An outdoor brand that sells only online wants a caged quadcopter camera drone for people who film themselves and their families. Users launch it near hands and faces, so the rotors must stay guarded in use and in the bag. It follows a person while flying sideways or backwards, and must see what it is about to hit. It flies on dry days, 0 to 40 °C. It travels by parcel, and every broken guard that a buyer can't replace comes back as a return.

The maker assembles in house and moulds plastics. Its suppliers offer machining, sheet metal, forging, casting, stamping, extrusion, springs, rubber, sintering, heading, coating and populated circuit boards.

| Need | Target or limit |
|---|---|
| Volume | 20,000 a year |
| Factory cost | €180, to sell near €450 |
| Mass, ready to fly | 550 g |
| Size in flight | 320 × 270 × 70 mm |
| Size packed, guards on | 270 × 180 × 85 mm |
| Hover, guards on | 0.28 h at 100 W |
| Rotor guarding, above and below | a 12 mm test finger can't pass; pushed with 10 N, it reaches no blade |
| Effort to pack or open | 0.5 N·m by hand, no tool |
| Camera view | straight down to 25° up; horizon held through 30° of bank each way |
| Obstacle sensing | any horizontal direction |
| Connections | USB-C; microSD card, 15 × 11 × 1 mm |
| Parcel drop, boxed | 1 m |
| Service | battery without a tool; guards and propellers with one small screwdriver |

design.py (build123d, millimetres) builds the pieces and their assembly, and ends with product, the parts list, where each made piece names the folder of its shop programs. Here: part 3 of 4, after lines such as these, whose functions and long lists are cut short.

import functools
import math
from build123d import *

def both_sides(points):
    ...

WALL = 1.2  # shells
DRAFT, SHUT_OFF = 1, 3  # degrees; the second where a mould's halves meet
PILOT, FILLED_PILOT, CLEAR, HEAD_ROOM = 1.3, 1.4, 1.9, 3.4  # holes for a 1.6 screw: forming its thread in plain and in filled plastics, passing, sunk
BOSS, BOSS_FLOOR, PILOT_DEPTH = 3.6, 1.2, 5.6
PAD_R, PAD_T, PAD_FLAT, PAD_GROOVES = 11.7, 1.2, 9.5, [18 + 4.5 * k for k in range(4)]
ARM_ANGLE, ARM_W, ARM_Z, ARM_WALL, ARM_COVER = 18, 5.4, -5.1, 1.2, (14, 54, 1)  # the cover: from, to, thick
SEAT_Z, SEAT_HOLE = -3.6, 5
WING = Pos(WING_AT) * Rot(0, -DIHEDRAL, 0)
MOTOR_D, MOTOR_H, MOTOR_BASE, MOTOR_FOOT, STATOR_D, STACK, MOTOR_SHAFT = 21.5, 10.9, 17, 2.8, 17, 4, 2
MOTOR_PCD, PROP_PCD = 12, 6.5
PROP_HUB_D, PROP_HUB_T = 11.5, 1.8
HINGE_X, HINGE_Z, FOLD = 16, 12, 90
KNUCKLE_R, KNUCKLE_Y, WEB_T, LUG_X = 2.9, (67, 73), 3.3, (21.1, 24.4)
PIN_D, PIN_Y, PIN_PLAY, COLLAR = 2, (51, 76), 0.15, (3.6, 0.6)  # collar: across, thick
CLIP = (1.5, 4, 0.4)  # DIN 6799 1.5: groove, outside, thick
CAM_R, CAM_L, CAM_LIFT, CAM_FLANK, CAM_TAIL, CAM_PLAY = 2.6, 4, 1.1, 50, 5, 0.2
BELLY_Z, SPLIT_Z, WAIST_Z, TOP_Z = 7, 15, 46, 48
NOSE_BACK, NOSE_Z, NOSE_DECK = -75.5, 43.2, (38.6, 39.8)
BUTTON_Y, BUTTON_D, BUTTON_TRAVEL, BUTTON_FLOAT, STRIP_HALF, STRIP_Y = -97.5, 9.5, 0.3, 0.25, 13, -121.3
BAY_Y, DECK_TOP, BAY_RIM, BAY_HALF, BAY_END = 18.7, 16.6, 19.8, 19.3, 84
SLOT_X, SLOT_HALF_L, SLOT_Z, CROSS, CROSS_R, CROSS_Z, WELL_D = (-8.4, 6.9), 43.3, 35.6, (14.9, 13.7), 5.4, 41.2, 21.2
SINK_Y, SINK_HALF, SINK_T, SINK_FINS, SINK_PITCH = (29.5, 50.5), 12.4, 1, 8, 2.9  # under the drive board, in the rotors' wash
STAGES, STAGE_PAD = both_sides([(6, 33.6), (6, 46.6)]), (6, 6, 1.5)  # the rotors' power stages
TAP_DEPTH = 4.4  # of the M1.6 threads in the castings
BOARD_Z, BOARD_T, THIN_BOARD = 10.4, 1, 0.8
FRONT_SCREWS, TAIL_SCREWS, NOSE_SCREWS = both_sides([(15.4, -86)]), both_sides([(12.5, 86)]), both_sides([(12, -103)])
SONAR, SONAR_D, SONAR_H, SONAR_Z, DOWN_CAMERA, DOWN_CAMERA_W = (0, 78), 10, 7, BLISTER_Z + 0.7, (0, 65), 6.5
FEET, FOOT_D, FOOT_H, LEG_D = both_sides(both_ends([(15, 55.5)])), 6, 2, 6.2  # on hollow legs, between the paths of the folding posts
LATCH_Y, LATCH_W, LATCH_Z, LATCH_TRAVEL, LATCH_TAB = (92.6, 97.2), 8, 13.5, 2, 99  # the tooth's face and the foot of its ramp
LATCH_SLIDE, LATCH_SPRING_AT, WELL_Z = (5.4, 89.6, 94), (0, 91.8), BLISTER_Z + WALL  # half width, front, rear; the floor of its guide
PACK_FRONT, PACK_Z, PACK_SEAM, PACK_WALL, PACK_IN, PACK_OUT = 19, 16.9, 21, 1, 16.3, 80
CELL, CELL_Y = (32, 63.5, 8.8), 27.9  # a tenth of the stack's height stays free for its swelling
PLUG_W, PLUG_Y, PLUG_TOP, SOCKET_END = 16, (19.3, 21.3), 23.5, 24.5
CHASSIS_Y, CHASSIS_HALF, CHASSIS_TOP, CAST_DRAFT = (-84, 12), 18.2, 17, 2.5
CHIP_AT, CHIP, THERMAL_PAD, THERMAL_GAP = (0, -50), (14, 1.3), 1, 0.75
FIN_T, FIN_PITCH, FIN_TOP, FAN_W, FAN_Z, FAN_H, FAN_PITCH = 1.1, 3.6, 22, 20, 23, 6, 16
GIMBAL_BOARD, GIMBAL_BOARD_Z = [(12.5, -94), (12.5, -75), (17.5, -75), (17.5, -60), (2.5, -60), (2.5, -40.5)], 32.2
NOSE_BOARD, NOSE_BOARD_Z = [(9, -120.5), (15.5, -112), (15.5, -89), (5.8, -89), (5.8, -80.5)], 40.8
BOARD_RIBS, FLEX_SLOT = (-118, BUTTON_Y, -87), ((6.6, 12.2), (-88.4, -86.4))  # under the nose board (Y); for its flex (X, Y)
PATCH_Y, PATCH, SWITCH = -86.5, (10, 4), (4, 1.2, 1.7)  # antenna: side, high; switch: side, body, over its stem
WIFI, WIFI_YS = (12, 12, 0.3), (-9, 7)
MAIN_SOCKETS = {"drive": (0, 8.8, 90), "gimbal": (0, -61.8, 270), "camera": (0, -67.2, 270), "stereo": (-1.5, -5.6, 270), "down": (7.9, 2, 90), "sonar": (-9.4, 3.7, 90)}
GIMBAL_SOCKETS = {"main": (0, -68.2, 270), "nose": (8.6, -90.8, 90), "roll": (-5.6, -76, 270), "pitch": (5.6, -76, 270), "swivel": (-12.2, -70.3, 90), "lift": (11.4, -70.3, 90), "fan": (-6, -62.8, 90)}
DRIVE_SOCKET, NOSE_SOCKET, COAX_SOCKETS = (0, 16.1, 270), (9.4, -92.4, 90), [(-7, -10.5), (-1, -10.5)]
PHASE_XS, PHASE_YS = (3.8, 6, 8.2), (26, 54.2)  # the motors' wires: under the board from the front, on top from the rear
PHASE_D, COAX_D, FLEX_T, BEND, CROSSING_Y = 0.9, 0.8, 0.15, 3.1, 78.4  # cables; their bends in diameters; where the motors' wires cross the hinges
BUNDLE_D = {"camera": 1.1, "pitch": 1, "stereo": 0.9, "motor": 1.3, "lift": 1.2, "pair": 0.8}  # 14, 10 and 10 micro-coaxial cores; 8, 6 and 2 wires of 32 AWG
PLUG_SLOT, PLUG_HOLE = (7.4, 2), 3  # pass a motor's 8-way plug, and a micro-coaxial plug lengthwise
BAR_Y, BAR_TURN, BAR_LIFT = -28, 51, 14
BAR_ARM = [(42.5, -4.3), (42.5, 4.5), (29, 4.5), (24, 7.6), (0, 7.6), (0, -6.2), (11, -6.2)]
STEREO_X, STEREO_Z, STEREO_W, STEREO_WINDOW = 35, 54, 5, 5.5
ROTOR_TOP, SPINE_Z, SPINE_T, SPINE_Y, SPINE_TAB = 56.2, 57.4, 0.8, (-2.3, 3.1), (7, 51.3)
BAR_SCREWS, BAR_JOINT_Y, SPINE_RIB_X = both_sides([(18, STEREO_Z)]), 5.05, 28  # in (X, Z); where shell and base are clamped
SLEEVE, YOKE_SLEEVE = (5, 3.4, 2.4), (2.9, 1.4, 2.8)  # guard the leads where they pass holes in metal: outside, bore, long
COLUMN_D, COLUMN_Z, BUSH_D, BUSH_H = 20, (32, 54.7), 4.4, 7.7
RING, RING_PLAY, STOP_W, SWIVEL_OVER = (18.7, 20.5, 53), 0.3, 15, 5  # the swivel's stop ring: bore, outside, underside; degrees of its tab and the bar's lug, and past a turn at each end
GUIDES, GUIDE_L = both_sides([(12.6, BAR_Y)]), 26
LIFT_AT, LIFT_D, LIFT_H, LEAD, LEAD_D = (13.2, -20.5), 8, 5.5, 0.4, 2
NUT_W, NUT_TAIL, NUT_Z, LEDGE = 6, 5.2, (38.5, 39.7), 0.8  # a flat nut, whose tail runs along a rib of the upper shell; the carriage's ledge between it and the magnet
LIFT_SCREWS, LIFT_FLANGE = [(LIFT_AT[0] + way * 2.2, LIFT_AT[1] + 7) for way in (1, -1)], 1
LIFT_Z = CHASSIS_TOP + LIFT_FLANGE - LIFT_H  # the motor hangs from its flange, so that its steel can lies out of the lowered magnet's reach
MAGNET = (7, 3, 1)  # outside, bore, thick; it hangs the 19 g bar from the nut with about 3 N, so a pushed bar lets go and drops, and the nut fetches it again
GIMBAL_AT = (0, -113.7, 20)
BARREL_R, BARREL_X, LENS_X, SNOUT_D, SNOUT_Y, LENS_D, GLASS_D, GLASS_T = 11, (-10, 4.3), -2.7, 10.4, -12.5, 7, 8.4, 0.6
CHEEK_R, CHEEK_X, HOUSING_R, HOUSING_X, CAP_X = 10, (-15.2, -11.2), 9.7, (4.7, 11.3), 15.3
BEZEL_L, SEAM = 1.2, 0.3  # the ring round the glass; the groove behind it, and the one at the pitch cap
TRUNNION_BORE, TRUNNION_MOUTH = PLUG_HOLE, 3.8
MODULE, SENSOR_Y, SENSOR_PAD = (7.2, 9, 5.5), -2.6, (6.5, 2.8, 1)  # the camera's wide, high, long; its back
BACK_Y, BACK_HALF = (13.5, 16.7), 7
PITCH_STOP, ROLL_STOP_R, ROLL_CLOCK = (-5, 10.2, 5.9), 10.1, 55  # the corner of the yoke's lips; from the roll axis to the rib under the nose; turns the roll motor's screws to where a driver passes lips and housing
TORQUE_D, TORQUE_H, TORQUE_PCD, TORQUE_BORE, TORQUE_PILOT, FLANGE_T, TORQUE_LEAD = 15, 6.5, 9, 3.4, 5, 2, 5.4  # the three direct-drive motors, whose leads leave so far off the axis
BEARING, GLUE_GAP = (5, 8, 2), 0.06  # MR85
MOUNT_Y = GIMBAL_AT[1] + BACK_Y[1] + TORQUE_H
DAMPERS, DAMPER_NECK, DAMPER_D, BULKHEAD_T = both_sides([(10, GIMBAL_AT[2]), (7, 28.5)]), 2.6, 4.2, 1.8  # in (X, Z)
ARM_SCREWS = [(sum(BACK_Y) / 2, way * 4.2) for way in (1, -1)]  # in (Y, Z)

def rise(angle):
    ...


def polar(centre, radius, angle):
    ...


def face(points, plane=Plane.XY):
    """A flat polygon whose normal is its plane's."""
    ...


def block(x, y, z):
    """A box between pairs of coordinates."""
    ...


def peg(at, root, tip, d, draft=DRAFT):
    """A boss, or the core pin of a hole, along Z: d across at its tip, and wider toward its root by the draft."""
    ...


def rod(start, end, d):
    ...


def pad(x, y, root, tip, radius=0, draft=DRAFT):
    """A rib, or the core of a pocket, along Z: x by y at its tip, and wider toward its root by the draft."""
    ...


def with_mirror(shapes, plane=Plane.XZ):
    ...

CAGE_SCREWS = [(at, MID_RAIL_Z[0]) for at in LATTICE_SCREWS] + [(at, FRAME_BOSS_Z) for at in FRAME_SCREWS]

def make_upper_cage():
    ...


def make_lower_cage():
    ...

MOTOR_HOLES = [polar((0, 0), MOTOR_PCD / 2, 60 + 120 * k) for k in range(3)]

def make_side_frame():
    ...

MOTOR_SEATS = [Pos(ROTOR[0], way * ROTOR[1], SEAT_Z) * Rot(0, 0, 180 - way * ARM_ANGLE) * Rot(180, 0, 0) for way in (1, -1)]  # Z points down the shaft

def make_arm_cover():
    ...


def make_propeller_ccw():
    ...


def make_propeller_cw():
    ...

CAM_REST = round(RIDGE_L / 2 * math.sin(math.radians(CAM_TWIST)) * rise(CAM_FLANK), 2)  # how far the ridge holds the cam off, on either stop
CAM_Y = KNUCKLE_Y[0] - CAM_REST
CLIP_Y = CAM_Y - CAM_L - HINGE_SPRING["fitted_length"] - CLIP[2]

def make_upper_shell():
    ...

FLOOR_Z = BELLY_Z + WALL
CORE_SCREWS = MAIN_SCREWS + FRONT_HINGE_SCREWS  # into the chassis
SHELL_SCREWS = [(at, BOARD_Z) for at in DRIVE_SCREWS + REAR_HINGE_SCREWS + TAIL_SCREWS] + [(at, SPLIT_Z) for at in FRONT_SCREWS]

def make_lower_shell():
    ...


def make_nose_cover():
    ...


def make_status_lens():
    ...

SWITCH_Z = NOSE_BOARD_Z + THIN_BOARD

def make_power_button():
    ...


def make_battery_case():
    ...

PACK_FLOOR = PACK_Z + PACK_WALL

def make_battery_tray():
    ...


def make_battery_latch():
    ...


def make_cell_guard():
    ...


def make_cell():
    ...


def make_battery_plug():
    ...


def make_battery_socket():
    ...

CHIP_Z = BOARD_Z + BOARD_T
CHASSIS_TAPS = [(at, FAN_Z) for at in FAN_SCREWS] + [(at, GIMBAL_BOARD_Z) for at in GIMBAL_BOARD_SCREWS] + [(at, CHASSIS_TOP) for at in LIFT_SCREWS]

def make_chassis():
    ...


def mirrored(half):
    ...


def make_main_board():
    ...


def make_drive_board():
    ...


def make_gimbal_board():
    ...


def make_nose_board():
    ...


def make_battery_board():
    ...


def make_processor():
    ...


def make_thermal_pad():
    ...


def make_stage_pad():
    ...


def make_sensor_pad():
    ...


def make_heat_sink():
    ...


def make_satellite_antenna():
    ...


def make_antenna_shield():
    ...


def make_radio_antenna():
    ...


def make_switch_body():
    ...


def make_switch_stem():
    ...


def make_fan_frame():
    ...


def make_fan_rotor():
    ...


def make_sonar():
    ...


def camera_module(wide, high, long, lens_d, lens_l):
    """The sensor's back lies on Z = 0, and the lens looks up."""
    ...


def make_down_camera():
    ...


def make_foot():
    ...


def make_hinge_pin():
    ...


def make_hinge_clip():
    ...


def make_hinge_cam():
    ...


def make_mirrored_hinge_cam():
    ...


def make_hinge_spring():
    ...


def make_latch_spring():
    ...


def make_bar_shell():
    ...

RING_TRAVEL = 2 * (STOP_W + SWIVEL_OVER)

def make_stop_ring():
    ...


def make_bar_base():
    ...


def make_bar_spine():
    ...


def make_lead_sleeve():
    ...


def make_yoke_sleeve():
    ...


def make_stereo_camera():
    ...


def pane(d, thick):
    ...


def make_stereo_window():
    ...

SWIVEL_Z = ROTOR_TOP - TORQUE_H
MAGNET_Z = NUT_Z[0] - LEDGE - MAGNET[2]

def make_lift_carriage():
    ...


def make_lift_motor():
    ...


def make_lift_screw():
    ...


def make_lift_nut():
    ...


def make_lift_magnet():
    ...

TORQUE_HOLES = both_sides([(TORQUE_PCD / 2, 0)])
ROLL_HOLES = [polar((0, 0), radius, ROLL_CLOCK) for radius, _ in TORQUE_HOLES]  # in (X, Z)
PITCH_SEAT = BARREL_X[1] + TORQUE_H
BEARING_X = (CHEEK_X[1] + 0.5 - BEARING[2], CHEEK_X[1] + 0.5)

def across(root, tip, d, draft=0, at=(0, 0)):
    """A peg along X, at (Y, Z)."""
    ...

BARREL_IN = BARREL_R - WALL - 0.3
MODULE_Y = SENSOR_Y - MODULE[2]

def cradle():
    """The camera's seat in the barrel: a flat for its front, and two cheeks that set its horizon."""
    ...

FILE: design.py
@functools.cache
def barrel_casting():
    left, right = BARREL_X
    with BuildPart() as barrel:  # also the image sensor's heat sink
        with BuildSketch() as profile:
            add(face([(left, BARREL_IN + 0.3), (left, BARREL_R - 0.15), (LENS_X, BARREL_R), (right, BARREL_R - 0.2), (right, 0), (right - WALL, 0), (right - WALL, BARREL_IN - 0.25), (left + WALL, BARREL_IN), (left + WALL, BARREL_IN + 0.25)]))
            fillet(profile.vertices().filter_by(lambda corner: corner.X > 0 and corner.Y > 1), 0.6)
        revolve(axis=Axis.X)
        add(Solid.make_cone(SNOUT_D / 2 + 0.2, SNOUT_D / 2, 4.5, Plane((LENS_X, SNOUT_Y + 4.5, 0), x_dir=(0.6, 0, 0.8), z_dir=(0, -1, 0))) - across(left, right, 2 * BARREL_IN + 0.6))
        add(cradle())
        add(rod((LENS_X, SNOUT_Y + BEZEL_L, 0), (LENS_X, SNOUT_Y + BEZEL_L + SEAM, 0), 2 * SNOUT_D) - rod((LENS_X, SNOUT_Y, 0), (LENS_X, 0, 0), SNOUT_D - SEAM), mode=Mode.SUBTRACT)
        add([across(right - 0.5, right - FLANGE_T, BOSS, 3, (0, z)) for z, _ in TORQUE_HOLES])
        add([across(0, right + 1, TORQUE_PILOT + 0.1), rod((LENS_X, SNOUT_Y + GLASS_T + 0.2, 0), (LENS_X, SNOUT_Y - 1, 0), GLASS_D + 0.1)], mode=Mode.SUBTRACT)
    return barrel.part


def make_camera_barrel():
    with BuildPart() as barrel:
        add(barrel_casting())
        add([across(0, BARREL_X[1] + 1, CLEAR, 0, (0, z)) for z, _ in TORQUE_HOLES] + [rod((LENS_X, -5, 0), (LENS_X, SNOUT_Y, 0), LENS_D + 0.1)], mode=Mode.SUBTRACT)
    return barrel.part


PAD_ZS = [way * (MODULE[1] - SENSOR_PAD[1]) / 2 for way in (1, -1)]


@functools.cache
def lid_casting():
    left, inside, reach = BARREL_X[0], BARREL_X[0] + WALL, LENS_X + SENSOR_PAD[0] / 2
    on_inside = Rot(0, 90, 0)  # turns (-Z, Y) into the plan of a pad
    with BuildPart() as lid:
        add(across(inside, left, 2 * BARREL_IN + 0.4))
        add([across(left, BEARING_X[1], BEARING[0] + 0.9), across(left, BEARING_X[0], BEARING[0] - GLUE_GAP)])  # trunnion
        chamfer(lid.edges().group_by(Axis.X)[0], 0.2)
        for z in PAD_ZS:  # fingers press the sensor's pads, and lead its heat to the barrel
            add(pad((0.2 - z - SENSOR_PAD[1] / 2, SENSOR_PAD[1] / 2 - z - 0.2), (SENSOR_Y + THERMAL_GAP + 0.1, 0.8), inside, reach, 0.5).moved(on_inside))
        add(pad((-MODULE[1] / 2, MODULE[1] / 2), (MODULE_Y, MODULE_Y + 1.4), inside, inside + 1.6, 0.3, 2).moved(on_inside))  # keys into the cradle
    return lid.part


def make_camera_lid():
    with BuildPart() as lid:
        add(lid_casting())
        with Locations(Plane((BEARING_X[0], 0, 0), z_dir=(-1, 0, 0))):
            CounterSinkHole(TRUNNION_BORE / 2, TRUNNION_MOUTH / 2, BARREL_X[0] + WALL + 0.5 - BEARING_X[0], 90)  # the camera's lead bends out of it
    return lid.part


def make_main_camera():
    return camera_module(*MODULE, LENS_D, 3.3)


def make_lens_glass():
    return pane(GLASS_D, GLASS_T)


@functools.cache
def yoke_casting():
    inner, outer = HOUSING_X
    lean = (outer - CHEEK_X[1]) * rise(1.2)
    section = lambda x, front, half: face([(front, -half), (BACK_Y[1], -half), (BACK_Y[1], half), (front, half)], Plane.YZ.offset(x)).outer_wire()
    lip = lambda x, more: face([(PITCH_STOP[1] - more, PITCH_STOP[2] - more), (BACK_Y[0] + 1, PITCH_STOP[2] - more), (BACK_Y[0] + 1, BACK_HALF + (x - CHEEK_X[1]) * rise(1.2)), (PITCH_STOP[1] - more, BACK_HALF + (x - CHEEK_X[1]) * rise(1.2))], Plane.YZ.offset(x)).outer_wire()
    with BuildPart() as yoke:
        add(across(outer, inner, 2 * HOUSING_R - 0.4, 1.8))
        add(Solid.make_loft([section(outer, BACK_Y[0] - lean, BACK_HALF + lean), section(CHEEK_X[1], BACK_Y[0], BACK_HALF)], ruled=True))
        add(Solid.make_loft([section(outer, 0, BACK_HALF + lean), section(outer - 2.5, 0, BACK_HALF + lean - 2.5 * rise(1.2))], ruled=True))
        add(with_mirror([Solid.make_loft([lip(outer, (outer - PITCH_STOP[0]) * rise(1.2)), lip(PITCH_STOP[0], 0)], ruled=True)], Plane.XY))  # the snout meets these lips at 120 degrees of pitch
        add(across(outer - 0.5, PITCH_SEAT + FLANGE_T, 2 * (HOUSING_R - WALL) - 0.1))
        add(across(inner - 0.1, PITCH_SEAT, TORQUE_D + 0.5, 3.5), mode=Mode.SUBTRACT)
        add(across(0, CAP_X, TORQUE_PILOT + 0.1), mode=Mode.SUBTRACT)
    return yoke.part


YOKE_FLEX = (11.4, 0)  # in (Y, Z): where the pitch motor's lead passes the yoke's arm


def make_gimbal_yoke():
    with BuildPart() as yoke:
        add(yoke_casting())
        add([across(PITCH_SEAT - 1, CAP_X, CLEAR, 0, (0, z)) for z, _ in TORQUE_HOLES] + [across(CHEEK_X[1] - 1, CHEEK_X[1] + TAP_DEPTH + 0.2, 1.6, 0, at) for at in ARM_SCREWS], mode=Mode.SUBTRACT)
        add([rod((x, BACK_Y[0] - 1, z), (x, BACK_Y[1] + 1, z), d) for x, z, d in ((0, 0, TORQUE_PILOT + 0.1), *((*at, CLEAR) for at in ROLL_HOLES))], mode=Mode.SUBTRACT)
        add([rod((x, BACK_Y[0] - 1, z), (x, BACK_Y[1] - FLANGE_T, z), HEAD_ROOM) for x, z in ROLL_HOLES], mode=Mode.SUBTRACT)
        add([across(HOUSING_X[1] - 3, HOUSING_X[1] + 1, PLUG_HOLE, 0, YOKE_FLEX), across(PITCH_SEAT - 1, CAP_X, PLUG_HOLE, 0, (TORQUE_LEAD, 0))], mode=Mode.SUBTRACT)
    return yoke.part


def cap_notch():
    return pad((-1.2, 1.2), (0, HOUSING_R + 1), HOUSING_X[1] - 1, CAP_X - 1, 0, 3).moved(Rot(0, 90, 0))  # way for the motor's lead


def make_pitch_cap():
    with BuildPart() as cap:
        add(across(HOUSING_X[1], CAP_X, 2 * HOUSING_R - 0.15, 1))
        fillet(cap.edges().group_by(Axis.X)[-1], 1.3)
        chamfer(cap.edges().group_by(Axis.X)[0], SEAM)
        add(across(HOUSING_X[1] - 0.1, CAP_X - 1, 2 * (HOUSING_R - WALL)), mode=Mode.SUBTRACT)
        add(cap_notch(), mode=Mode.SUBTRACT)
    return cap.part


def cheek_plan(inset):
    with BuildSketch(Plane.YZ) as outline:
        with Locations(((BACK_Y[1] + WALL) / 2, 0)):
            RectangleRounded(BACK_Y[1] + WALL - 2 * inset, 2 * (BACK_HALF - inset), 2.5 - inset)
        Circle(CHEEK_R - inset)
        fillet(outline.vertices().filter_by(lambda corner: abs(math.hypot(corner.X, corner.Y) - CHEEK_R + inset) < 0.01 and abs(corner.Y) > 1), 4 + inset)
    return outline.sketch


@functools.cache
def make_bearing_cheek():
    outer, inner = CHEEK_X
    with BuildPart() as cheek:
        add(Solid.make_loft([cheek_plan(inset).face().outer_wire().moved(Pos(x, 0, 0)) for x, inset in ((inner, 0), (outer, 0.1))], ruled=True))
        fillet(cheek.edges().group_by(Axis.X)[0], 0.9)
        extrude(cheek_plan(WALL).moved(Pos(inner, 0, 0)), amount=inner - outer - 1, dir=(-1, 0, 0), mode=Mode.SUBTRACT)
        add([across(outer + 0.9, BEARING_X[1], BEARING[1] + 2.4, DRAFT), *(block((outer + 0.9, inner), (BACK_Y[0] - 1.2, BACK_Y[1] + 0.2), (way * 1.4, way * (BACK_HALF - 1))) for way in (1, -1))])
        add([across(BEARING_X[0], inner + 1, BEARING[1] + GLUE_GAP), across(outer + 1, inner, BEARING[1] - 1), block((outer + 1, inner + 1), (0, 7), (-1, 1))], mode=Mode.SUBTRACT)
        add([across(outer - 1, inner + 1, CLEAR, 0, at) for at in ARM_SCREWS] + [across(outer - 1, inner - 1.4, HEAD_ROOM, DRAFT, at) for at in ARM_SCREWS], mode=Mode.SUBTRACT)
    return cheek.part


def make_bearing_inner():
    with BuildPart() as ring:
        add(peg((0, 0), 0, BEARING[2], BEARING[0] + 1, 0))
        Hole(BEARING[0] / 2)
    return ring.part


def make_bearing_outer():
    with BuildPart() as ring:
        add(peg((0, 0), 0, BEARING[2], BEARING[1], 0))
        Hole(BEARING[0] / 2 + 0.52)
    return ring.part


def make_gimbal_mount():
    centre = GIMBAL_AT[2]
    with BuildPart() as mount:
        with BuildSketch(Plane.XZ.offset(-MOUNT_Y)):
            add(face(mirrored([(4, centre - 8.5), (DAMPERS[0][0] + 2.7, centre - 2), (DAMPERS[0][0] + 2.7, centre + 3), (DAMPERS[2][0] + 2.7, DAMPERS[2][1] + 1.5), (DAMPERS[2][0] + 1, DAMPERS[2][1] + 2.9)])))
            with Locations(*DAMPERS):
                Circle(DAMPER_NECK / 2, mode=Mode.SUBTRACT)
            with Locations((0, centre)):
                Circle(TORQUE_PILOT / 2 + 0.05, mode=Mode.SUBTRACT)
                with Locations(*TORQUE_HOLES):
                    Circle(CLEAR / 2, mode=Mode.SUBTRACT)
                with Locations((0, TORQUE_LEAD)):
                    Rectangle(*PLUG_SLOT, mode=Mode.SUBTRACT)
        extrude(amount=-FLANGE_T)
    return mount.part


def make_gimbal_damper():
    front, back = MOUNT_Y + FLANGE_T, CHASSIS_Y[0]
    neck, head = DAMPER_NECK / 2, DAMPER_D / 2
    with BuildPart() as damper:
        with BuildSketch():
            with BuildLine():
                fore = Polyline((head - 0.3, front), (neck, front), (neck, MOUNT_Y), (head - 0.3, MOUNT_Y), (neck - 0.3, MOUNT_Y - 1.2), (0, MOUNT_Y - 1.2))
                aft = Polyline((0, MOUNT_Y - 1.2), (0, back + BULKHEAD_T + 1.3), (neck - 0.3, back + BULKHEAD_T + 1.3), (head - 0.3, back + BULKHEAD_T + 0.1), (neck, back + BULKHEAD_T + 0.1), (neck, back), (head - 0.3, back))
                ThreePointArc(aft @ 1, (head + 0.2, (front + back) / 2), fore @ 0)
            make_face()
        revolve(axis=Axis.Y)
    return damper.part


# Motors and fasteners, as bought


def make_torque_stator():
    with BuildPart() as stator:
        add([peg((0, 0), 0, FLANGE_T + 0.2, TORQUE_D, 0), peg((0, 0), -0.6, 0, TORQUE_PILOT, 0), peg((0, 0), 0, TORQUE_H - 2.5, TORQUE_PILOT + 1.6, 0)])
        with Locations((0, 0, TORQUE_H / 2)), PolarLocations(4.4, 9):
            Box(2.8, 1.8, 1.6)
        Hole(TORQUE_BORE / 2 + 0.55)
        add([peg(at, 0, FLANGE_T + 0.2, 1.6, 0) for at in TORQUE_HOLES], mode=Mode.SUBTRACT)
    return stator.part


def make_torque_rotor():
    with BuildPart() as rotor:
        add([peg((0, 0), FLANGE_T + 0.45, TORQUE_H, TORQUE_D, 0), peg((0, 0), TORQUE_H, TORQUE_H + 0.6, TORQUE_PILOT, 0)])
        add(peg((0, 0), 0, TORQUE_H - FLANGE_T - 0.2, TORQUE_D - 2.8, 0), mode=Mode.SUBTRACT)
        add(peg((0, 0), -0.3, TORQUE_H, TORQUE_BORE + 1.05, 0))
        Hole(TORQUE_BORE / 2)
        add([peg(at, 0, TORQUE_H, 1.6, 0) for at in TORQUE_HOLES], mode=Mode.SUBTRACT)
    return rotor.part


MOTOR_BEARING = (2, 5, 2.5)  # MR52
MOTOR_BEARING_Z = (0.3, MOTOR_H - 3 - MOTOR_BEARING[2])


def make_motor_base():
    with BuildPart() as base:
        with BuildSketch():
            Circle(MOTOR_BASE / 2)
            with PolarLocations(MOTOR_BASE / 2, 3):
                Circle(3, mode=Mode.SUBTRACT)
            with Locations(*MOTOR_HOLES):
                Circle(1, mode=Mode.SUBTRACT)
        extrude(amount=MOTOR_FOOT)
        add(peg((0, 0), 0, MOTOR_H - 3, MOTOR_BEARING[1] + 1.6, 0))
        Hole(MOTOR_BEARING[1] / 2)
    return base.part


def make_motor_winding():
    with BuildPart() as stator:
        with Locations((0, 0, MOTOR_FOOT + 0.7 + STACK / 2)):
            Cylinder(STATOR_D / 2, STACK)
            Cylinder(STATOR_D / 2 - 1, STACK + 1)
            with PolarLocations(STATOR_D * 0.42, 12):
                Box(STATOR_D * 0.3, 0.7, 2 * STACK, mode=Mode.SUBTRACT)
        Hole(MOTOR_BEARING[1] / 2 + 0.8)
    return stator.part


def make_motor_bearing():
    with BuildPart() as bearing:
        add(peg((0, 0), 0, MOTOR_BEARING[2], MOTOR_BEARING[1], 0))
        Hole(MOTOR_BEARING[0] / 2 + 0.01)
    return bearing.part


def make_motor_bell():
    with BuildPart() as bell:
        add(peg((0, 0), MOTOR_FOOT + 0.3, MOTOR_H - 1.2, MOTOR_D, 0))
        chamfer(bell.edges().group_by(Axis.Z)[-1], 0.6)
        add(peg((0, 0), 0, MOTOR_H - 2.4, STATOR_D + 0.5, 0), mode=Mode.SUBTRACT)
        with PolarLocations(7.1, 6, 30):
            Hole(1.5)
        add([peg((0, 0), MOTOR_H - 2.4, MOTOR_H, PROP_PCD + 3.5, 0), peg((0, 0), 0.1, MOTOR_H + PROP_HUB_T, MOTOR_SHAFT, 0)])
        with PolarLocations(PROP_PCD / 2, 2):
            Hole(0.8)
    return bell.part


def screw(d, long, head, point):
    """head: rows of (radius, Z) from the shank to the top; point: the tip's radius and length."""
    with BuildPart() as part:
        with BuildSketch(Plane.XZ):
            add(face([(0, -long), (point[0], -long), (d / 2, point[1] - long), *head, (0, head[-1][1])]))
        revolve()
        with Locations((0, 0, head[-1][1])), PolarLocations(0, 2, angular_range=180):
            Box(d * 1.05, 0.35, 1.4, mode=Mode.SUBTRACT)
    return part.part


def pan_screw(long):
    return screw(1.6, long, [(0.8, 0), (1.6, 0), (1.6, 0.6), (1, 1.3)], (0.6, 0.2))


def make_machine_screw():
    return pan_screw(4)


def make_belly_screw():
    return pan_screw(5)


def make_plastic_screw():
    return screw(1.6, 6, [(0.8, 0), (1.5, 0), (1.5, 0.7), (1.05, 1.3)], (0.15, 1.3))


def make_motor_screw():
    return screw(2, 5, [(1, -1.25), (2.25, 0)], (0.8, 0.2))


def make_guide_pin():
    with BuildPart() as pin:
        add(peg((0, 0), 0, GUIDE_L, PIN_D, 0))
        chamfer(pin.edges().filter_by(GeomType.CIRCLE), 0.2)
    return pin.part


if __name__ == "__main__":
    wings = [WING, Rot(0, 0, 180) * WING]  # at +X and at -X; both take the same pieces
    motors = [wing * seat for wing in wings for seat in MOTOR_SEATS]  # rear +X, front +X, front -X, rear -X
    rotors = [motor * Rot(0, 0, 180) for motor in motors]
    props = [rotor * Pos(0, 0, MOTOR_H + PROP_HUB_T) * Rot(180, 0, 0) for rotor in rotors]
    corners = [(1, 1), (1, -1), (-1, -1), (-1, 1)]
    hinges = [Pos(side * HINGE_X, 0, HINGE_Z) * Rot(-90 * end, 0, 0) for side, end in corners]  # Z runs from the middle to that end
    cams = [Pos(side * HINGE_X, end * CAM_Y, HINGE_Z) * Rot(0, 0, 90 - 90 * side) for side, end in corners]
    bar = Pos(0, BAR_Y, 0) * Rot(0, 0, BAR_TURN)
    gimbal = Pos(GIMBAL_AT)
    pitch = gimbal * Pos(PITCH_SEAT, 0, 0) * Rot(0, -90, 0)
    roll = Pos(0, MOUNT_Y, GIMBAL_AT[2]) * Rot(90, 0, 0)
    rolled = roll * Rot(0, 0, ROLL_CLOCK)
    up, down, to_less_x, to_x, to_front, to_rear = Rot(0, 0, 0), Rot(180, 0, 0), Rot(0, -90, 0), Rot(0, 90, 0), Rot(90, 0, 0), Rot(-90, 0, 0)

    upper_cage, lower_cage, side_frame, arm_cover = make_upper_cage(), make_lower_cage(), make_side_frame(), make_arm_cover()
    motor_base, motor_winding, motor_bearing, motor_bell = make_motor_base(), make_motor_winding(), make_motor_bearing(), make_motor_bell()
    propeller_ccw, propeller_cw = make_propeller_ccw(), make_propeller_cw()
    hinge_pin, cam, mirrored_cam, hinge_spring, hinge_clip = make_hinge_pin(), make_hinge_cam(), make_mirrored_hinge_cam(), make_hinge_spring(), make_hinge_clip()
    guide_pin, sleeve, stage_pad, sensor_pad = make_guide_pin(), make_lead_sleeve(), make_stage_pad(), make_sensor_pad()
    torque_stator, torque_rotor, damper, cell, foot = make_torque_stator(), make_torque_rotor(), make_gimbal_damper(), make_cell(), make_foot()
    stereo_camera, stereo_window, radio_antenna = make_stereo_camera(), make_stereo_window(), make_radio_antenna()
    machine_screw, belly_screw, plastic_screw, motor_screw = make_machine_screw(), make_belly_screw(), make_plastic_screw(), make_motor_screw()

    assembly = Compound(children=[
        Location() * make_lower_shell(),  # Lower shell-1
        Location() * make_upper_shell(),  # Upper shell-1
        Location() * make_nose_cover(),  # Nose cover-1
        Location() * make_status_lens(),  # Status lens-1
        Pos(0, BUTTON_Y, 0) * make_power_button(),  # Power button-1
        Location() * make_chassis(),  # Chassis-1
        Pos(0, 0, BOARD_Z) * make_main_board(),  # Main board-1
        Pos(0, 0, BOARD_Z) * make_drive_board(),  # Drive board-1
        Pos(0, 0, GIMBAL_BOARD_Z) * make_gimbal_board(),  # Gimbal board-1
        Pos(0, 0, NOSE_BOARD_Z) * make_nose_board(),  # Nose board-1
        Pos(*CHIP_AT, CHIP_Z) * make_processor(),  # Processor-1
        Pos(*CHIP_AT, CHIP_Z + CHIP[1]) * make_thermal_pad(),  # Thermal pad-1
        Location() * make_heat_sink(),  # Heat sink-1
        *[Pos(x, y, FLOOR_Z + SINK_T) * stage_pad for x, y in STAGES],  # Stage pad
        Pos(*CHIP_AT, FAN_Z) * make_fan_frame(),  # Fan frame-1

        Pos(*CHIP_AT, FAN_Z) * make_fan_rotor(),  # Fan impeller-1
        Pos(0, PATCH_Y, SWITCH_Z) * make_satellite_antenna(),  # Satellite antenna-1
        Pos(0, 0, NOSE_DECK[1]) * make_antenna_shield(),  # Antenna shield-1
        *[Pos(0, y, SLOT_Z - WALL - WIFI[2]) * radio_antenna for y in WIFI_YS],  # Radio antenna
        Pos(0, BUTTON_Y, SWITCH_Z) * make_switch_body(),  # Power switch-1
        Pos(0, BUTTON_Y, SWITCH_Z) * make_switch_stem(),  # Switch stem-1
        Pos(*SONAR, SONAR_Z) * make_sonar(),  # Sonar-1
        Pos(*DOWN_CAMERA, FLOOR_Z + 3.5) * down * make_down_camera(),  # Downward camera-1
        *[Pos(x, y, FOOT_H) * foot for x, y in FEET],  # Foot
        Location() * make_battery_plug(),  # Battery plug-1
        Location() * make_battery_latch(),  # Battery latch-1
        Pos(*LATCH_SPRING_AT, WELL_Z) * make_latch_spring(),  # Latch spring-1
        Location() * make_battery_case(),  # Battery case-1
        Location() * make_battery_tray(),  # Battery tray-1
        Location() * make_battery_socket(),  # Battery socket-1
        Pos(0, SOCKET_END + THIN_BOARD, PACK_FLOOR) * to_front * make_battery_board(),  # Battery board-1
        Pos(0, CELL_Y, PACK_FLOOR) * to_front * make_cell_guard(),  # Cell guard-1
        *[Pos(0, CELL_Y, PACK_FLOOR + k * CELL[2]) * cell for k in range(3)],  # Cell
        *[wing * side_frame for wing in wings],  # Side frame
        *[wing * upper_cage for wing in wings],  # Upper cage
        *[wing * lower_cage for wing in wings],  # Lower cage
        *[motor * Pos(0, 0, SEAT_Z - ARM_Z) * down * arm_cover for motor in motors],  # Arm cover
        *[motor * motor_base for motor in motors],  # Motor base
        *[motor * motor_winding for motor in motors],  # Motor winding
        *[motor * Pos(0, 0, z) * motor_bearing for motor in motors for z in MOTOR_BEARING_Z],  # Motor bearing
        *[rotor * motor_bell for rotor in rotors],  # Motor bell
        *[prop * propeller_ccw for prop in props[1::2]],  # Propeller CCW
        *[prop * propeller_cw for prop in props[0::2]],  # Propeller CW
        *[hinge * hinge_pin for hinge in hinges],  # Hinge pin
        *[place * cam for place in cams[0::2]],  # Hinge cam
        *[place * mirrored_cam for place in cams[1::2]],  # Mirrored hinge cam
        *[hinge * Pos(0, 0, CLIP_Y + CLIP[2]) * hinge_spring for hinge in hinges],  # Hinge spring
        *[hinge * Pos(0, 0, CLIP_Y) * Rot(0, 0, -90 * end) * hinge_clip for hinge, (side, end) in zip(hinges, corners)],  # Hinge clip
        *[Pos(x, y, SPLIT_Z) * guide_pin for x, y in GUIDES],  # Guide pin
        Pos(*LIFT_AT, LIFT_Z) * make_lift_motor(),  # Lift motor-1
        Pos(*LIFT_AT, LIFT_Z) * make_lift_screw(),  # Lift lead screw-1
        Pos(*LIFT_AT, NUT_Z[0]) * make_lift_nut(),  # Lift nut-1
        Pos(*LIFT_AT, MAGNET_Z) * make_lift_magnet(),  # Lift magnet-1
        Pos(0, BAR_Y, 0) * make_lift_carriage(),  # Lift carriage-1
        Pos(0, BAR_Y, 0) * make_stop_ring(),  # Stop ring-1
        Pos(0, BAR_Y, SWIVEL_Z) * torque_stator,  # Swivel stator-1
        bar * Pos(0, 0, SWIVEL_Z) * torque_rotor,  # Swivel rotor-1
        bar * make_bar_base(),  # Bar base-1
        bar * make_bar_spine(),  # Bar spine-1
        bar * make_bar_shell(),  # Bar shell-1
        *[bar * Pos(way * STEREO_X, SPINE_Y[0], STEREO_Z) * to_rear * stereo_camera for way in (1, -1)],  # Stereo camera
        *[bar * Pos(way * STEREO_X, BAR_ARM[1][1] - 0.35, STEREO_Z) * to_rear * stereo_window for way in (1, -1)],  # Stereo window
        *[place * sleeve for place in (bar * Pos(0, 0, SPINE_Z - 0.5), gimbal * Pos(0, BACK_Y[0] - 0.4, 0) * to_rear)],  # Lead sleeve
        Location() * make_gimbal_mount(),  # Gimbal mount-1
        *[Pos(x, 0, z) * damper for x, z in DAMPERS],  # Gimbal damper
        roll * torque_stator,  # Roll stator-1
        rolled * torque_rotor,  # Roll rotor-1
        gimbal * make_gimbal_yoke(),  # Gimbal yoke-1
        gimbal * Pos(HOUSING_X[1], *YOKE_FLEX) * to_less_x * make_yoke_sleeve(),  # Yoke sleeve-1
        gimbal * make_pitch_cap(),  # Pitch cap-1
        gimbal * make_bearing_cheek(),  # Bearing cheek-1
        gimbal * Pos(BEARING_X[0], 0, 0) * to_x * make_bearing_outer(),  # Pitch bearing outer-1
        gimbal * Pos(BEARING_X[0], 0, 0) * to_x * make_bearing_inner(),  # Pitch bearing inner-1
        pitch * torque_stator,  # Pitch stator-1
        pitch * torque_rotor,  # Pitch rotor-1
        gimbal * make_camera_barrel(),  # Camera barrel-1
        gimbal * make_camera_lid(),  # Camera lid-1
        gimbal * Pos(LENS_X, SENSOR_Y, 0) * to_front * make_main_camera(),  # Main camera-1
        *[gimbal * Pos(LENS_X, SENSOR_Y, z) * to_rear * sensor_pad for z in PAD_ZS],  # Sensor pad
        gimbal * Pos(LENS_X, SNOUT_Y + GLASS_T + 0.2, 0) * to_front * make_lens_glass(),  # Lens glass-1
        *[motor * Pos(x, y, SEAT_Z + PAD_T + 0.05) * down * motor_screw for motor in motors for x, y in MOTOR_HOLES],  # Motor screw, nylon patch
        *[prop * Pos(way * PROP_PCD / 2, 0, 0) * down * machine_screw for prop in props for way in (1, -1)],  # Propeller screw, nylon patch
        *[wing * Pos(*at, top - BOSS_FLOOR) * down * plastic_screw for wing in wings for at, top in CAGE_SCREWS],  # Cage screw
        *[Pos(*at, top - BOSS_FLOOR) * down * plastic_screw for at, top in SHELL_SCREWS],  # Shell screw
        *[Pos(*at, BOARD_Z - BOSS_FLOOR) * down * belly_screw for at in CORE_SCREWS],  # Belly screw, nylon patch
        *[bar * Pos(x, BAR_JOINT_Y + BOSS_FLOOR, z) * to_rear * plastic_screw for x, z in BAR_SCREWS],  # Bar screw
        *[Pos(*at, NOSE_BOARD_Z - BOSS_FLOOR) * down * plastic_screw for at in NOSE_SCREWS],  # Nose screw
        *[Pos(*at, top + thick) * machine_screw for (at, top), thick in zip(CHASSIS_TAPS, (1.5, 1.5, BOARD_T, BOARD_T, LIFT_FLANGE, LIFT_FLANGE))],  # Chassis screw, nylon patch
        *[motor * Pos(*at, -FLANGE_T) * down * machine_screw for motor in (Pos(0, BAR_Y, SWIVEL_Z), roll, pitch) for at in TORQUE_HOLES],  # Stator screw, nylon patch
        *[rotor * Pos(*at, TORQUE_H + FLANGE_T) * machine_screw for rotor in (bar * Pos(0, 0, SWIVEL_Z), rolled, pitch) for at in TORQUE_HOLES],  # Rotor screw, nylon patch
        *[gimbal * Pos(CHEEK_X[1] - 1.4, y, z) * to_less_x * machine_screw for y, z in ARM_SCREWS],  # Cheek screw, nylon patch
    ])

    def copies(name, first, last=None):
        return [f"{name}-{n}" for n in range(first, (last or first) + 1)]

    def share(name, each, k):
        """The copies that fall to the k-th of several like groups."""
        return copies(name, each * k + 1, each * (k + 1))

    def one(*names):
        return [f"{name}-1" for name in names]

    def locked(name):
        return f"{name} screw, nylon patch"

    def made(name, material, finish):
        return {name: {"folder": name.lower().replace(" ", "_"), "material": material, "finish": finish}}

    def bought(name, sold_as, material, finish, grams, **words):
        return {name: {"bought": sold_as, "material": material, "finish": finish, "grams": grams, **words}}

    def tapped(places, d, pitch, start, end):
        return [{"male": False, "d": d, "pitch": pitch, "from": [*at, start], "to": [*at, end]} for at in places]

    def point(place, *at):
        return list((place * Pos(*at)).position)

    def way(place, *along):
        return list((place * Pos(*along)).position - place.position)

    def put(names, come_from=None, travel=30):
        return {"put": names, **({"from": list(come_from), "travel": travel} if come_from else {})}

    BLACK, GREY = "#1b1c1e plastic", "#8d9092 paint"
    X, Y, Z, LESS_X, LESS_Y, LESS_Z = (1, 0, 0), (0, 1, 0), (0, 0, 1), (-1, 0, 0), (0, -1, 0), (0, 0, -1)
    SIDES, ROTORS = ("left", "right"), ("rear left", "front left", "front right", "rear right")
    PROPELLERS = ["Propeller CW-1", "Propeller CCW-1", "Propeller CW-2", "Propeller CCW-2"]  # so each rotor's drag and its tilted thrust yaw the body the same way
    CAMS = ["Hinge cam-1", "Mirrored hinge cam-1", "Hinge cam-2", "Mirrored hinge cam-2"]
    OUTRUNNER = "brushless outrunner motor 1704 2500 KV 11.55 V 6.5 A"
    TORQUE_MOTOR = "hollow-shaft brushless gimbal motor 15 x 6.5, 5 V 0.6 A, with ball bearings, Hall angle encoder and plug"
    LIFT_UNIT = "micro stepper motor 8 mm 5 V 0.2 A with stainless lead screw 2 x 0.4, flat steel nut and home switch"
    FAN, SWITCH_NAME, PITCH_BEARING, BLADES = "fan 20 x 20 x 6, 5 V 0.4 W", "tactile switch 4 x 4 x 1.7", "ball bearing MR85 5 x 8 x 2", "battery blade connector, 6 ways, 2 x 15 A a pole"
    STOWED, SWIVEL = 90 - BAR_TURN, [-SWIVEL_OVER - BAR_TURN, 360 + SWIVEL_OVER - BAR_TURN]

    pieces = {}
    for name in ("Lower shell", "Upper shell", "Nose cover", "Battery case", "Battery tray", "Cell guard", "Bar shell", "Bar base", "Arm cover"):
        pieces |= made(name, "PC-ABS", BLACK)
    for name in ("Pitch cap", "Bearing cheek"):
        pieces |= made(name, "PC-ABS", "#8d9092 plastic")
    for name in ("Side frame", "Upper cage", "Lower cage", "Propeller CCW", "Propeller CW"):
        pieces |= made(name, "PA6-GF30", BLACK)
    for name in ("Lift carriage", "Stop ring", "Hinge cam", "Mirrored hinge cam", "Battery latch"):
        pieces |= made(name, "acetal (POM)", BLACK)
    for name in ("Main board", "Drive board", "Gimbal board", "Nose board", "Battery board"):
        pieces |= made(name, "FR4", "green plastic")
    for name in ("Swivel", "Roll", "Pitch"):
        pieces |= bought(f"{name} stator", TORQUE_MOTOR, "steel", "blackened steel", 3, threads=tapped(TORQUE_HOLES, 1.6, 0.35, 0, FLANGE_T + 0.2))
        pieces |= bought(f"{name} rotor", TORQUE_MOTOR, "steel", "blackened steel", 2.6, threads=tapped(TORQUE_HOLES, 1.6, 0.35, TORQUE_H, TORQUE_H - FLANGE_T - 0.2))
    for name in ("Propeller", "Chassis", "Stator", "Rotor", "Cheek"):
        pieces[locked(name)] = {"bought": "ISO7045 M1.6x4", "finish": "blackened steel"}
    for name in ("Cage", "Shell", "Nose", "Bar"):
        pieces[f"{name} screw"] = {"bought": "TAPPING 1.6x6", "finish": "blackened steel"}
    pieces |= {
        **made("Status lens", "PC", "#2f4a3e plastic"),
        **made("Power button", "PC", "#d8dcf0 plastic"),
        **made("Gimbal mount", "PC", BLACK),
        **made("Gimbal damper", "silicone", "grey rubber"),
        **made("Chassis", "aluminium A380", "aluminium"),
        **made("Gimbal yoke", "aluminium A380", GREY),
        **made("Camera barrel", "aluminium A380", GREY),
        **made("Camera lid", "aluminium A380", GREY),
        **made("Heat sink", "aluminium 6063-T6", "black anodised aluminium"),
        **made("Antenna shield", "brass C260", "brass"),
        **made("Bar spine", "aluminium 5052-H32", "aluminium"),
        **made("Hinge pin", "stainless steel 420", "steel"),
        **made("Hinge spring", "spring steel", "steel"),
        **made("Latch spring", "spring steel", "steel"),
        locked("Motor"): {"bought": "ISO10642 M2x5", "finish": "blackened steel"},
        locked("Belly"): {"bought": "ISO7045 M1.6x5", "finish": "blackened steel"},
        "Hinge clip": {"bought": f"DIN6799 {CLIP[0]}"},
        "Guide pin": {"bought": f"ISO2338 {PIN_D}x{GUIDE_L}"},
        "Foot": {"bought": f"FOOT {FOOT_D}x{FOOT_H}"},
        **bought("Motor base", OUTRUNNER, "aluminium", "black paint", 1.8, threads=tapped(MOTOR_HOLES, 2, 0.4, 0, MOTOR_FOOT)),
        **bought("Motor winding", OUTRUNNER, "copper", "copper", 7.5),
        **bought("Motor bearing", OUTRUNNER, "steel", "steel", 0.2),
        **bought("Motor bell", OUTRUNNER, "steel", "black paint", 7.3, threads=tapped(both_sides([(PROP_PCD / 2, 0)]), 1.6, 0.35, MOTOR_H, MOTOR_H - 2.4)),
        **bought("Lift motor", LIFT_UNIT, "steel", "steel", 1.5),
        **bought("Lift lead screw", LIFT_UNIT, "steel", "steel", 0.8),
        **bought("Lift nut", LIFT_UNIT, "steel", "zinc steel", 0.6),
        **bought("Lift magnet", "neodymium ring magnet {} x {} x {}, N42".format(*MAGNET), "neodymium", "nickel", 0.25),
        **bought("Pitch bearing outer", PITCH_BEARING, "steel", "steel", 0.18),
        **bought("Pitch bearing inner", PITCH_BEARING, "steel", "steel", 0.12),
        **bought("Fan frame", FAN, "PBT", BLACK, 1.5),
        **bought("Fan impeller", FAN, "PBT", BLACK, 0.8),
        **bought("Power switch", SWITCH_NAME, "steel", "steel", 0.05),
        **bought("Switch stem", SWITCH_NAME, "PBT", BLACK, 0.01),
        **bought("Battery plug", BLADES + ", plug", "PBT", BLACK, 1.5),
        **bought("Battery socket", BLADES + ", socket", "PBT", BLACK, 1),
        **bought("Cell", "lithium polymer pouch cell 883264, 3.85 V 2.8 Ah 10C", "aluminium", "aluminium", 45),
        **bought("Processor", "application processor with stacked memory, 14 x 14 ball grid, 3.5 W", "epoxy", BLACK, 0.6),
        **bought("Thermal pad", f"thermal pad 13 x 13 x {THERMAL_PAD}", "silicone", "blue rubber", 0.4),
        **bought("Stage pad", "thermal pad {} x {} x {}".format(*STAGE_PAD), "silicone", "blue rubber", 0.15),
        **bought("Sensor pad", "thermal pad {} x {} x {}".format(*SENSOR_PAD), "silicone", "blue rubber", 0.05),
        **bought("Lead sleeve", "silicone sleeve {} x {} x {}".format(*SLEEVE), "silicone", "grey rubber", 0.02),
        **bought("Yoke sleeve", "slit silicone sleeve {} x {} x {}".format(*YOKE_SLEEVE), "silicone", "grey rubber", 0.01),
        **bought("Satellite antenna", "ceramic GNSS patch antenna 10 x 10 x 4", "ceramic", "#d9cdb4 plastic", 2),
        **bought("Radio antenna", "adhesive flex antenna 2.4 and 5 GHz", "PET", BLACK, 0.2),
        **bought("Sonar", "ultrasonic sensor 10 x 7, 40 kHz, with two pins", "aluminium", "black paint", 0.8),
        **bought("Downward camera", "camera module VGA, global shutter", "PBT", BLACK, 0.3),
        **bought("Stereo camera", "camera module VGA 5 x 5, global shutter, with micro-coaxial socket", "PBT", BLACK, 0.25),
        **bought("Main camera", "camera module 12 MP 4K with inertial sensor and micro-coaxial socket", "PBT", BLACK, 2),
        **bought("Stereo window", f"cover glass {STEREO_WINDOW} x 0.4", "glass", "clear", 0.03),
        **bought("Lens glass", f"cover glass {GLASS_D} x {GLASS_T}", "glass", "clear", 0.08),
    }

    bodies = {
        "body": one("Lower shell", "Upper shell", "Chassis"),
        "battery": one("Battery case", "Battery tray", "Battery socket", "Battery board", "Cell guard") + copies("Cell", 1, 3),
        "latch": one("Battery latch"),
        "button": one("Power button", "Switch stem"),  # the button lies loose on the stem, which doesn't follow it up
        "lead screw": one("Lift lead screw"),
        "carriage": one("Lift carriage", "Lift magnet", "Lift nut", "Swivel stator") + share(locked("Stator"), 2, 0),
        "stop ring": one("Stop ring"),
        "bar": one("Swivel rotor", "Bar base", "Bar spine", "Bar shell", "Lead sleeve") + copies("Bar screw", 1, 2) + copies("Stereo camera", 1, 2) + copies("Stereo window", 1, 2) + share(locked("Rotor"), 2, 0),
        "yoke": one("Roll rotor", "Gimbal yoke", "Yoke sleeve", "Pitch cap", "Bearing cheek", "Pitch bearing outer", "Pitch stator") + ["Lead sleeve-2"] + share(locked("Rotor"), 2, 1) + share(locked("Stator"), 2, 2) + copies(locked("Cheek"), 1, 2),
        "camera": one("Pitch rotor", "Camera barrel", "Camera lid", "Main camera", "Lens glass", "Pitch bearing inner") + copies("Sensor pad", 1, 2) + share(locked("Rotor"), 2, 2),
    }
    wing_counts = {"Side frame": 1, "Upper cage": 1, "Lower cage": 1, "Arm cover": 2, "Motor base": 2, "Motor winding": 2, "Motor bearing": 4, locked("Motor"): 6, "Cage screw": len(CAGE_SCREWS)}
    for k, side in enumerate(SIDES):
        bodies[f"{side} side"] = [copy for name, each in wing_counts.items() for copy in share(name, each, k)]
    for k, name in enumerate(ROTORS):
        bodies[f"{name} rotor"] = [f"Motor bell-{k + 1}", PROPELLERS[k], *share(locked("Propeller"), 2, k)]
        bodies[f"{name} cam"] = [CAMS[k]]

    joins = [
        *[[copy, "Lower shell-1", "glue"] for copy in copies("Foot", 1, 4) + one("Sonar", "Downward camera", "Heat sink")],  # feet, heat sink, radio antennas, shield, guard and cells stick by adhesive film
        *[[copy, "Upper shell-1", "glue"] for copy in copies("Radio antenna", 1, 2) + one("Antenna shield")],
        ["Status lens-1", "Nose cover-1", "glue"],
        ["Processor-1", "Main board-1", "solder"],
        ["Thermal pad-1", "Processor-1", "glue"],  # the pads are only tacky, and are squeezed
        *[[copy, "Heat sink-1", "glue"] for copy in copies("Stage pad", 1, 4)],
        *[[copy, "Main camera-1", "glue"] for copy in copies("Sensor pad", 1, 2)],
        ["Battery plug-1", "Drive board-1", "solder"],
        ["Power switch-1", "Nose board-1", "solder"],
        ["Satellite antenna-1", "Nose board-1", "solder"],
        *[[pin, "Chassis-1", "press"] for pin in copies("Guide pin", 1, 2)],
        ["Lift magnet-1", "Lift carriage-1", "press"],
        ["Lift nut-1", "Lift magnet-1", "magnet"],
        *[[copy, holder, "snap"] for copy in copies("Gimbal damper", 1, 4) for holder in one("Chassis", "Gimbal mount")],
        *[[f"Hinge clip-{n}", f"Hinge pin-{n}", "snap"] for n in (1, 2, 3, 4)],
        ["Battery case-1", "Battery tray-1", "weld"],
        ["Battery socket-1", "Battery board-1", "solder"],
        *[["Cell guard-1", copy, "glue"] for copy in ("Cell-2", "Battery board-1")],
        *[[f"Cell-{n}", f"Cell-{n - 1}" if n > 1 else "Battery tray-1", "glue"] for n in (1, 2, 3)],
        *[[f"Arm cover-{k + 1}", f"Side frame-{k // 2 + 1}", "glue"] for k in range(4)],  # on peelable tape, as is the pitch cap
        ["Lead sleeve-1", "Bar spine-1", "glue"],
        *[[copy, "Gimbal yoke-1", "glue"] for copy in ("Lead sleeve-2", "Yoke sleeve-1")],
        *[[f"Stereo camera-{n}", "Bar spine-1", "glue"] for n in (1, 2)],
        *[[f"Stereo window-{n}", "Bar shell-1", "glue"] for n in (1, 2)],
        ["Pitch cap-1", "Gimbal yoke-1", "glue"],
        ["Pitch bearing outer-1", "Bearing cheek-1", "glue"],
        ["Pitch bearing inner-1", "Camera lid-1", "glue"],
        *[[copy, "Camera barrel-1", "glue"] for copy in one("Camera lid", "Main camera", "Lens glass")],
    ]

    joints = [
        *[{"name": f"{side} fold", "type": "hinge", "on": "body", "moves": f"{side} side", "at": [sign * HINGE_X, 0, HINGE_Z], "axis": [0, sign, 0], "range": [0, FOLD], "lifted": True, "holds_by": [CAMS[2 * k], f"Side frame-{k + 1}"]} for k, (side, sign) in enumerate(zip(SIDES, (1, -1)))],
        *[{"name": f"{name} rotor", "type": "hinge", "on": f"{SIDES[k // 2]} side", "moves": f"{name} rotor", "at": point(props[k], 0, 0, 0), "axis": way(props[k], 0, 0, 1)} for k, name in enumerate(ROTORS)],
        *[{"name": f"{name} cam", "type": "slide", "on": "body", "moves": f"{name} cam", "at": point(hinge, 0, 0, KNUCKLE_Y[0]), "axis": way(hinge, 0, 0, -1), "range": [0, CAM_LIFT - CAM_REST]} for name, hinge in zip(ROTORS, hinges)],
        {"name": "gimbal roll", "type": "hinge", "on": "body", "moves": "yoke", "at": point(roll, 0, 0, TORQUE_H / 2), "axis": Y, "range": [-35, 35]},
        {"name": "gimbal pitch", "type": "hinge", "on": "yoke", "moves": "camera", "at": GIMBAL_AT, "axis": LESS_X, "range": [-90, 30]},
        {"name": "bar lift", "type": "slide", "on": "body", "moves": "carriage", "at": [0, BAR_Y, COLUMN_Z[0]], "axis": Z, "range": [-BAR_LIFT, 0], "after": {"bar swivel": STOWED}},  # only the controller keeps this order
        {"name": "lead screw", "type": "hinge", "on": "body", "moves": "lead screw", "at": [*LIFT_AT, CHASSIS_TOP], "axis": Z},
        {"name": "bar swivel", "type": "hinge", "on": "carriage", "moves": "bar", "at": [0, BAR_Y, ROTOR_TOP], "axis": Z, "range": SWIVEL},
        {"name": "stop ring", "type": "hinge", "on": "carriage", "moves": "stop ring", "at": [0, BAR_Y, RING[2]], "axis": Z, "range": [-RING_TRAVEL / 2, RING_TRAVEL / 2]},
        {"name": "power button", "type": "slide", "on": "body", "moves": "button", "at": [0, BUTTON_Y, TOP_Z], "axis": LESS_Z, "range": [-BUTTON_FLOAT, BUTTON_TRAVEL], "holds_by": one("Switch stem", "Power switch")},
        {"name": "battery latch", "type": "slide", "on": "body", "moves": "latch", "at": [*LATCH_SPRING_AT, LATCH_Z], "axis": LESS_Z, "range": [0, LATCH_TRAVEL]},
        {"name": "battery", "type": "slide", "on": "body", "moves": "battery", "at": [0, BAY_END, PACK_Z], "axis": Y, "range": [0, PACK_OUT], "comes_out": True, "after": {"battery latch": LATCH_TRAVEL}, "holds_by": one("Battery latch", "Battery tray")},
    ]
    stops = [
        *[{"joint": f"{side} fold", "at": at, "between": [f"Side frame-{k + 1}", shell]} for k, side in enumerate(SIDES) for at, shell in ((0, "Upper shell-1"), (0, "Chassis-1"), (FOLD, "Lower shell-1"))],
        *[{"joint": "stop ring", "at": way * RING_TRAVEL / 2, "between": one("Stop ring", "Lift carriage")} for way in (1, -1)],  # these end the bar's swivel too
        {"joint": "bar lift", "at": 0, "between": one("Lift carriage", "Upper shell")},
        {"joint": "bar lift", "at": -BAR_LIFT, "between": one("Lift carriage", "Chassis")},
        {"joint": "power button", "at": -BUTTON_FLOAT, "between": one("Power button", "Nose cover")},
        {"joint": "power button", "at": BUTTON_TRAVEL, "between": one("Switch stem", "Power switch")},
        {"joint": "battery latch", "at": 0, "between": one("Battery latch", "Upper shell")},
        {"joint": "battery latch", "at": LATCH_TRAVEL, "between": one("Battery latch", "Lower shell")},
        {"joint": "battery", "at": 0, "between": one("Battery tray", "Upper shell")},
    ]
    springs = [
        *[{"copy": f"Hinge spring-{k + 1}", "from": ["body", point(hinge, 0, 0, CLIP_Y + CLIP[2])], "to": [f"{name} cam", point(hinge, 0, 0, CAM_Y - CAM_L)]} for k, (name, hinge) in enumerate(zip(ROTORS, hinges))],
        {"copy": "Latch spring-1", "from": ["body", [*LATCH_SPRING_AT, WELL_Z]], "to": ["latch", [*LATCH_SPRING_AT, LATCH_Z]]},
    ]
    followers = [
        *[{"joint": f"{name} cam", "between": [CAMS[k], f"Side frame-{k // 2 + 1}"], "toward": -1} for k, name in enumerate(ROTORS)],
        {"joint": "stop ring", "between": one("Stop ring", "Bar base"), "pushed": True},
    ]
    drives = [
        *[{"joint": f"{name} rotor", "by": [f"Motor winding-{k + 1}", f"Motor bell-{k + 1}"], "rated": 0.014, "peak": 0.025, "speed": 25000 * 6} for k, name in enumerate(ROTORS)],
        *[{"joint": joint, "by": one(f"{name} stator", f"{name} rotor"), "rated": 0.003, "peak": 0.008, "speed": speed} for joint, name, speed in (("gimbal roll", "Roll", 120), ("gimbal pitch", "Pitch", 120), ("bar swivel", "Swivel", 180))],
        {"joint": "bar lift", "by": one("Lift motor", "Lift lead screw"), "rated": 1, "peak": 2, "speed": 14},
    ]

    def cable(d, finish, *stretches):
        """A cable through corners, which are rounded. Each stretch is a body and the corners that it holds."""
        corners = [(body, Vector(at)) for body, *places in stretches for at in places]
        legs = [b - a for (_, a), (_, b) in zip(corners, corners[1:])]
        through = [(*corners[0], legs[0])]
        for (body, at), before, after in zip(corners[1:], legs, legs[1:]):
            cut = BEND * d * rise(before.get_angle(after) / 2)
            through += [(body, at - before.normalized() * cut, before), (body, at + after.normalized() * cut, after)] if cut > d / 4 else [(body, at, before + after)]
        through.append((*corners[-1], legs[-1]))
        return {"d": d, "finish": finish, "through": [[body, list(at), list(heading.normalized())] for body, at, heading in through]}

    def mouth(socket, z, out=1.5, aside=0):
        """A point on a socket's axis, so far out from its middle."""
        return (polar(socket, out, socket[2])[0] + aside, polar(socket, out, socket[2])[1], z)

    def phase_wire(k, n):
        """Wire n (-1, 0, 1) of motor k: along the arm's channel, across the hinge's axis, and to its pad on the drive board."""
        (side, end), off = corners[k], n * (PHASE_D + 0.05)
        at = lambda x, y, z: (side * x, end * y, z)
        along_arm = [point(motors[k], x, side * end * off, z) for x, z in ((6, 2.9), (10, 0.55), (ARM_COVER[1] + 3, 0.55))]
        drop, crossing, pad_x = (at(26.6, 74.2 + off, HINGE_Z + 3.6), at(23.6, CROSSING_Y + off, HINGE_Z + 0.2)), CROSSING_Y + off, PHASE_XS[1 - n]
        if end > 0:
            inside = [at(7.25 - off, crossing, HINGE_Z + 0.2), at(7.25 - off, 66, HINGE_Z + 0.2), at(pad_x, 58.5, over_board), at(pad_x, PHASE_YS[1], over_board)]
        else:
            inside = [at(3.3 - off, crossing, HINGE_Z + 0.2), at(3.3 - off, 69, in_belly), at(3.3 - off, -12, in_belly), at(pad_x, -22, in_belly), at(pad_x, -PHASE_YS[0], BOARD_Z - PHASE_D / 2)]
        return cable(PHASE_D, "black rubber", (f"{SIDES[k // 2]} side", *along_arm, *drop), ("body", *inside))

    def in_column(radius, angle, z):
        return (*polar((0, BAR_Y), radius, angle), z)

    def nose_flex():
        """Lies in folds, so that it can be plugged while the upper shell is held over the body."""
        x, slot, low = GIMBAL_SOCKETS["nose"][0], sum(FLEX_SLOT[1]) / 2, GIMBAL_BOARD_Z + BOARD_T + 0.5
        turns = [(y, low + 1.1 * (k + up)) for k, y in enumerate((slot, slot - 0.1 - 8, slot + 10, slot - 8)) for up in (0, 1)]
        return cable(FLEX_T, FLEX, ("body", mouth(GIMBAL_SOCKETS["nose"], low), *((x, y, z) for y, z in turns), (x, slot, turns[-1][1]), mouth(NOSE_SOCKET, SWITCH_Z + 0.5, 5), mouth(NOSE_SOCKET, SWITCH_Z + 0.5)))

    def coax(socket, y):
        """Has a loop for the same reason."""
        x, top = socket[0] * 0.7, SLOT_Z - WALL - WIFI[2]
        return cable(COAX_D, "black rubber", ("body", (*socket, main_z + 1.5), (x, -5, CHASSIS_TOP + 2), (x, 14, CHASSIS_TOP + 2), (x, 14, top - 9), (x, -13, top - 9), (x, -13, top - 3), (x, y - 3, top - 3), (x, y, top)))

    over_board, in_belly, under_deck = CHIP_Z + PHASE_D / 2, FLOOR_Z + 0.7, SPLIT_Z - 0.8
    main_z, hung_z, axis_z = CHIP_Z + 0.6, GIMBAL_BOARD_Z - 0.9, GIMBAL_AT[2]  # of the sockets on the main board and under the gimbal board; of the gimbal's axes
    behind_bulkhead, yoke_y, off = CHASSIS_Y[0] + 3.2, BACK_Y[0] - 1.4, 0.6  # two leads lie so far off the middle of a hollow shaft
    FLEX, LEADS = "#b8742a plastic", "grey rubber"

    # Rails
    #   11.55 V, 26 A peak and 9 A in hover: three cells -> battery board (30 A fuse, shunt, thermistor, two cut-off transistors; it wakes when the pack is plugged in) -> blade connector -> drive board.
    #   11.55 V, 2.1 A peak: drive board (3 A fuse) -> 39-way flex, 3 A -> main board, whose converters give 5 V 3 A, 3.3 V 3 A and 1.2 V 4 A.
    #   5 V, 2.6 A peak: main board -> 37-way flex, 3 A -> gimbal board, whose regulator gives 3.3 V 0.5 A to itself, the Hall encoders and the nose board.
    #   ON: the main board's push-button controller enables the three converters, and the regulator of the rotors' controllers. Off, it alone draws current.
    # Loads
    #   Four rotor motors, 6.5 A peak: a controller and a 10 A three-phase stage each on the drive board, by three 24 AWG wires.
    #   Roll, pitch and swivel motors, 0.6 A peak, with their Hall encoders: an STSPIN233 (1.3 A) each on the gimbal board, by 8-way leads; the pitch motor's is micro-coaxial.
    #   Lift stepper, 0.2 A, with its home switch: a DRV8833C (0.7 A) on the gimbal board, by a 6-way lead. Fan, 0.08 A: a transistor there, by a 2-way lead.
    #   Main and stereo cameras: the processor's camera ports, by micro-coaxial leads with a plug at each end, which pass the hollow shafts lengthwise. Downward camera: by a 13-way flex.
    #   Sonar: an amplifier on the main board, by a 2-way lead. Two antennas: the radio, by coaxial leads.
    #   Power switch, lamps, compass and satellite receiver: nose board, by a 13-way flex. A press turns ON on. A second press asks the processor to shut down; if it is held, ON drops whatever the processor does, and the rotors stop.
    cables = [  # all
        *[phase_wire(k, n) for k in range(4) for n in (-1, 0, 1)],
        cable(FLEX_T, FLEX, ("body", mouth(MAIN_SOCKETS["drive"], main_z), mouth(DRIVE_SOCKET, main_z))),
        cable(FLEX_T, FLEX, ("body", *(mouth(MAIN_SOCKETS["gimbal"], z, out) for z, out in ((main_z, 1.5), (main_z, 2.4), (FAN_Z, 2.4))), *(mouth(GIMBAL_SOCKETS["main"], z, out) for z, out in ((FAN_Z, 3.5), (hung_z + 0.4, 3.5), (hung_z + 0.4, 1.5))))),
        nose_flex(),
        cable(
            BUNDLE_D["camera"], LEADS,
            ("body", mouth(MAIN_SOCKETS["camera"], main_z), (off, behind_bulkhead + 7.5, main_z), (off, behind_bulkhead + 5, axis_z + off)),
            ("yoke", point(gimbal, off, yoke_y, off), point(gimbal, BEARING_X[0] - 0.75, yoke_y, 0), point(gimbal, BEARING_X[0] - 0.75, -0.8, 0)),
            ("camera", point(gimbal, LENS_X - 2, -0.3, 0), point(gimbal, LENS_X + 1, SENSOR_Y, 0)),
        ),
        cable(
            BUNDLE_D["pitch"], LEADS,
            ("body", mouth(GIMBAL_SOCKETS["pitch"], hung_z), (GIMBAL_SOCKETS["pitch"][0] - 2, behind_bulkhead, hung_z - 1), (1.5, behind_bulkhead + 1.5, axis_z + 2), (-off, CHASSIS_Y[0], axis_z - off)),
            ("yoke", point(gimbal, -off, yoke_y, -off), point(gimbal, HOUSING_X[0], yoke_y, -off / 2), point(gimbal, HOUSING_X[1] - 4, *YOKE_FLEX), point(gimbal, CAP_X - 1.55, *YOKE_FLEX), point(gimbal, CAP_X - 1.55, TORQUE_LEAD - 0.3, 0), point(gimbal, PITCH_SEAT - 0.2, TORQUE_LEAD - 0.3, 0)),
        ),
        cable(BUNDLE_D["motor"], LEADS, ("body", mouth(GIMBAL_SOCKETS["roll"], hung_z), (GIMBAL_SOCKETS["roll"][0] + 2, behind_bulkhead + 0.6, hung_z - 1), (-1, CHASSIS_Y[0] + 1, axis_z + TORQUE_LEAD), (-1, MOUNT_Y, axis_z + TORQUE_LEAD))),
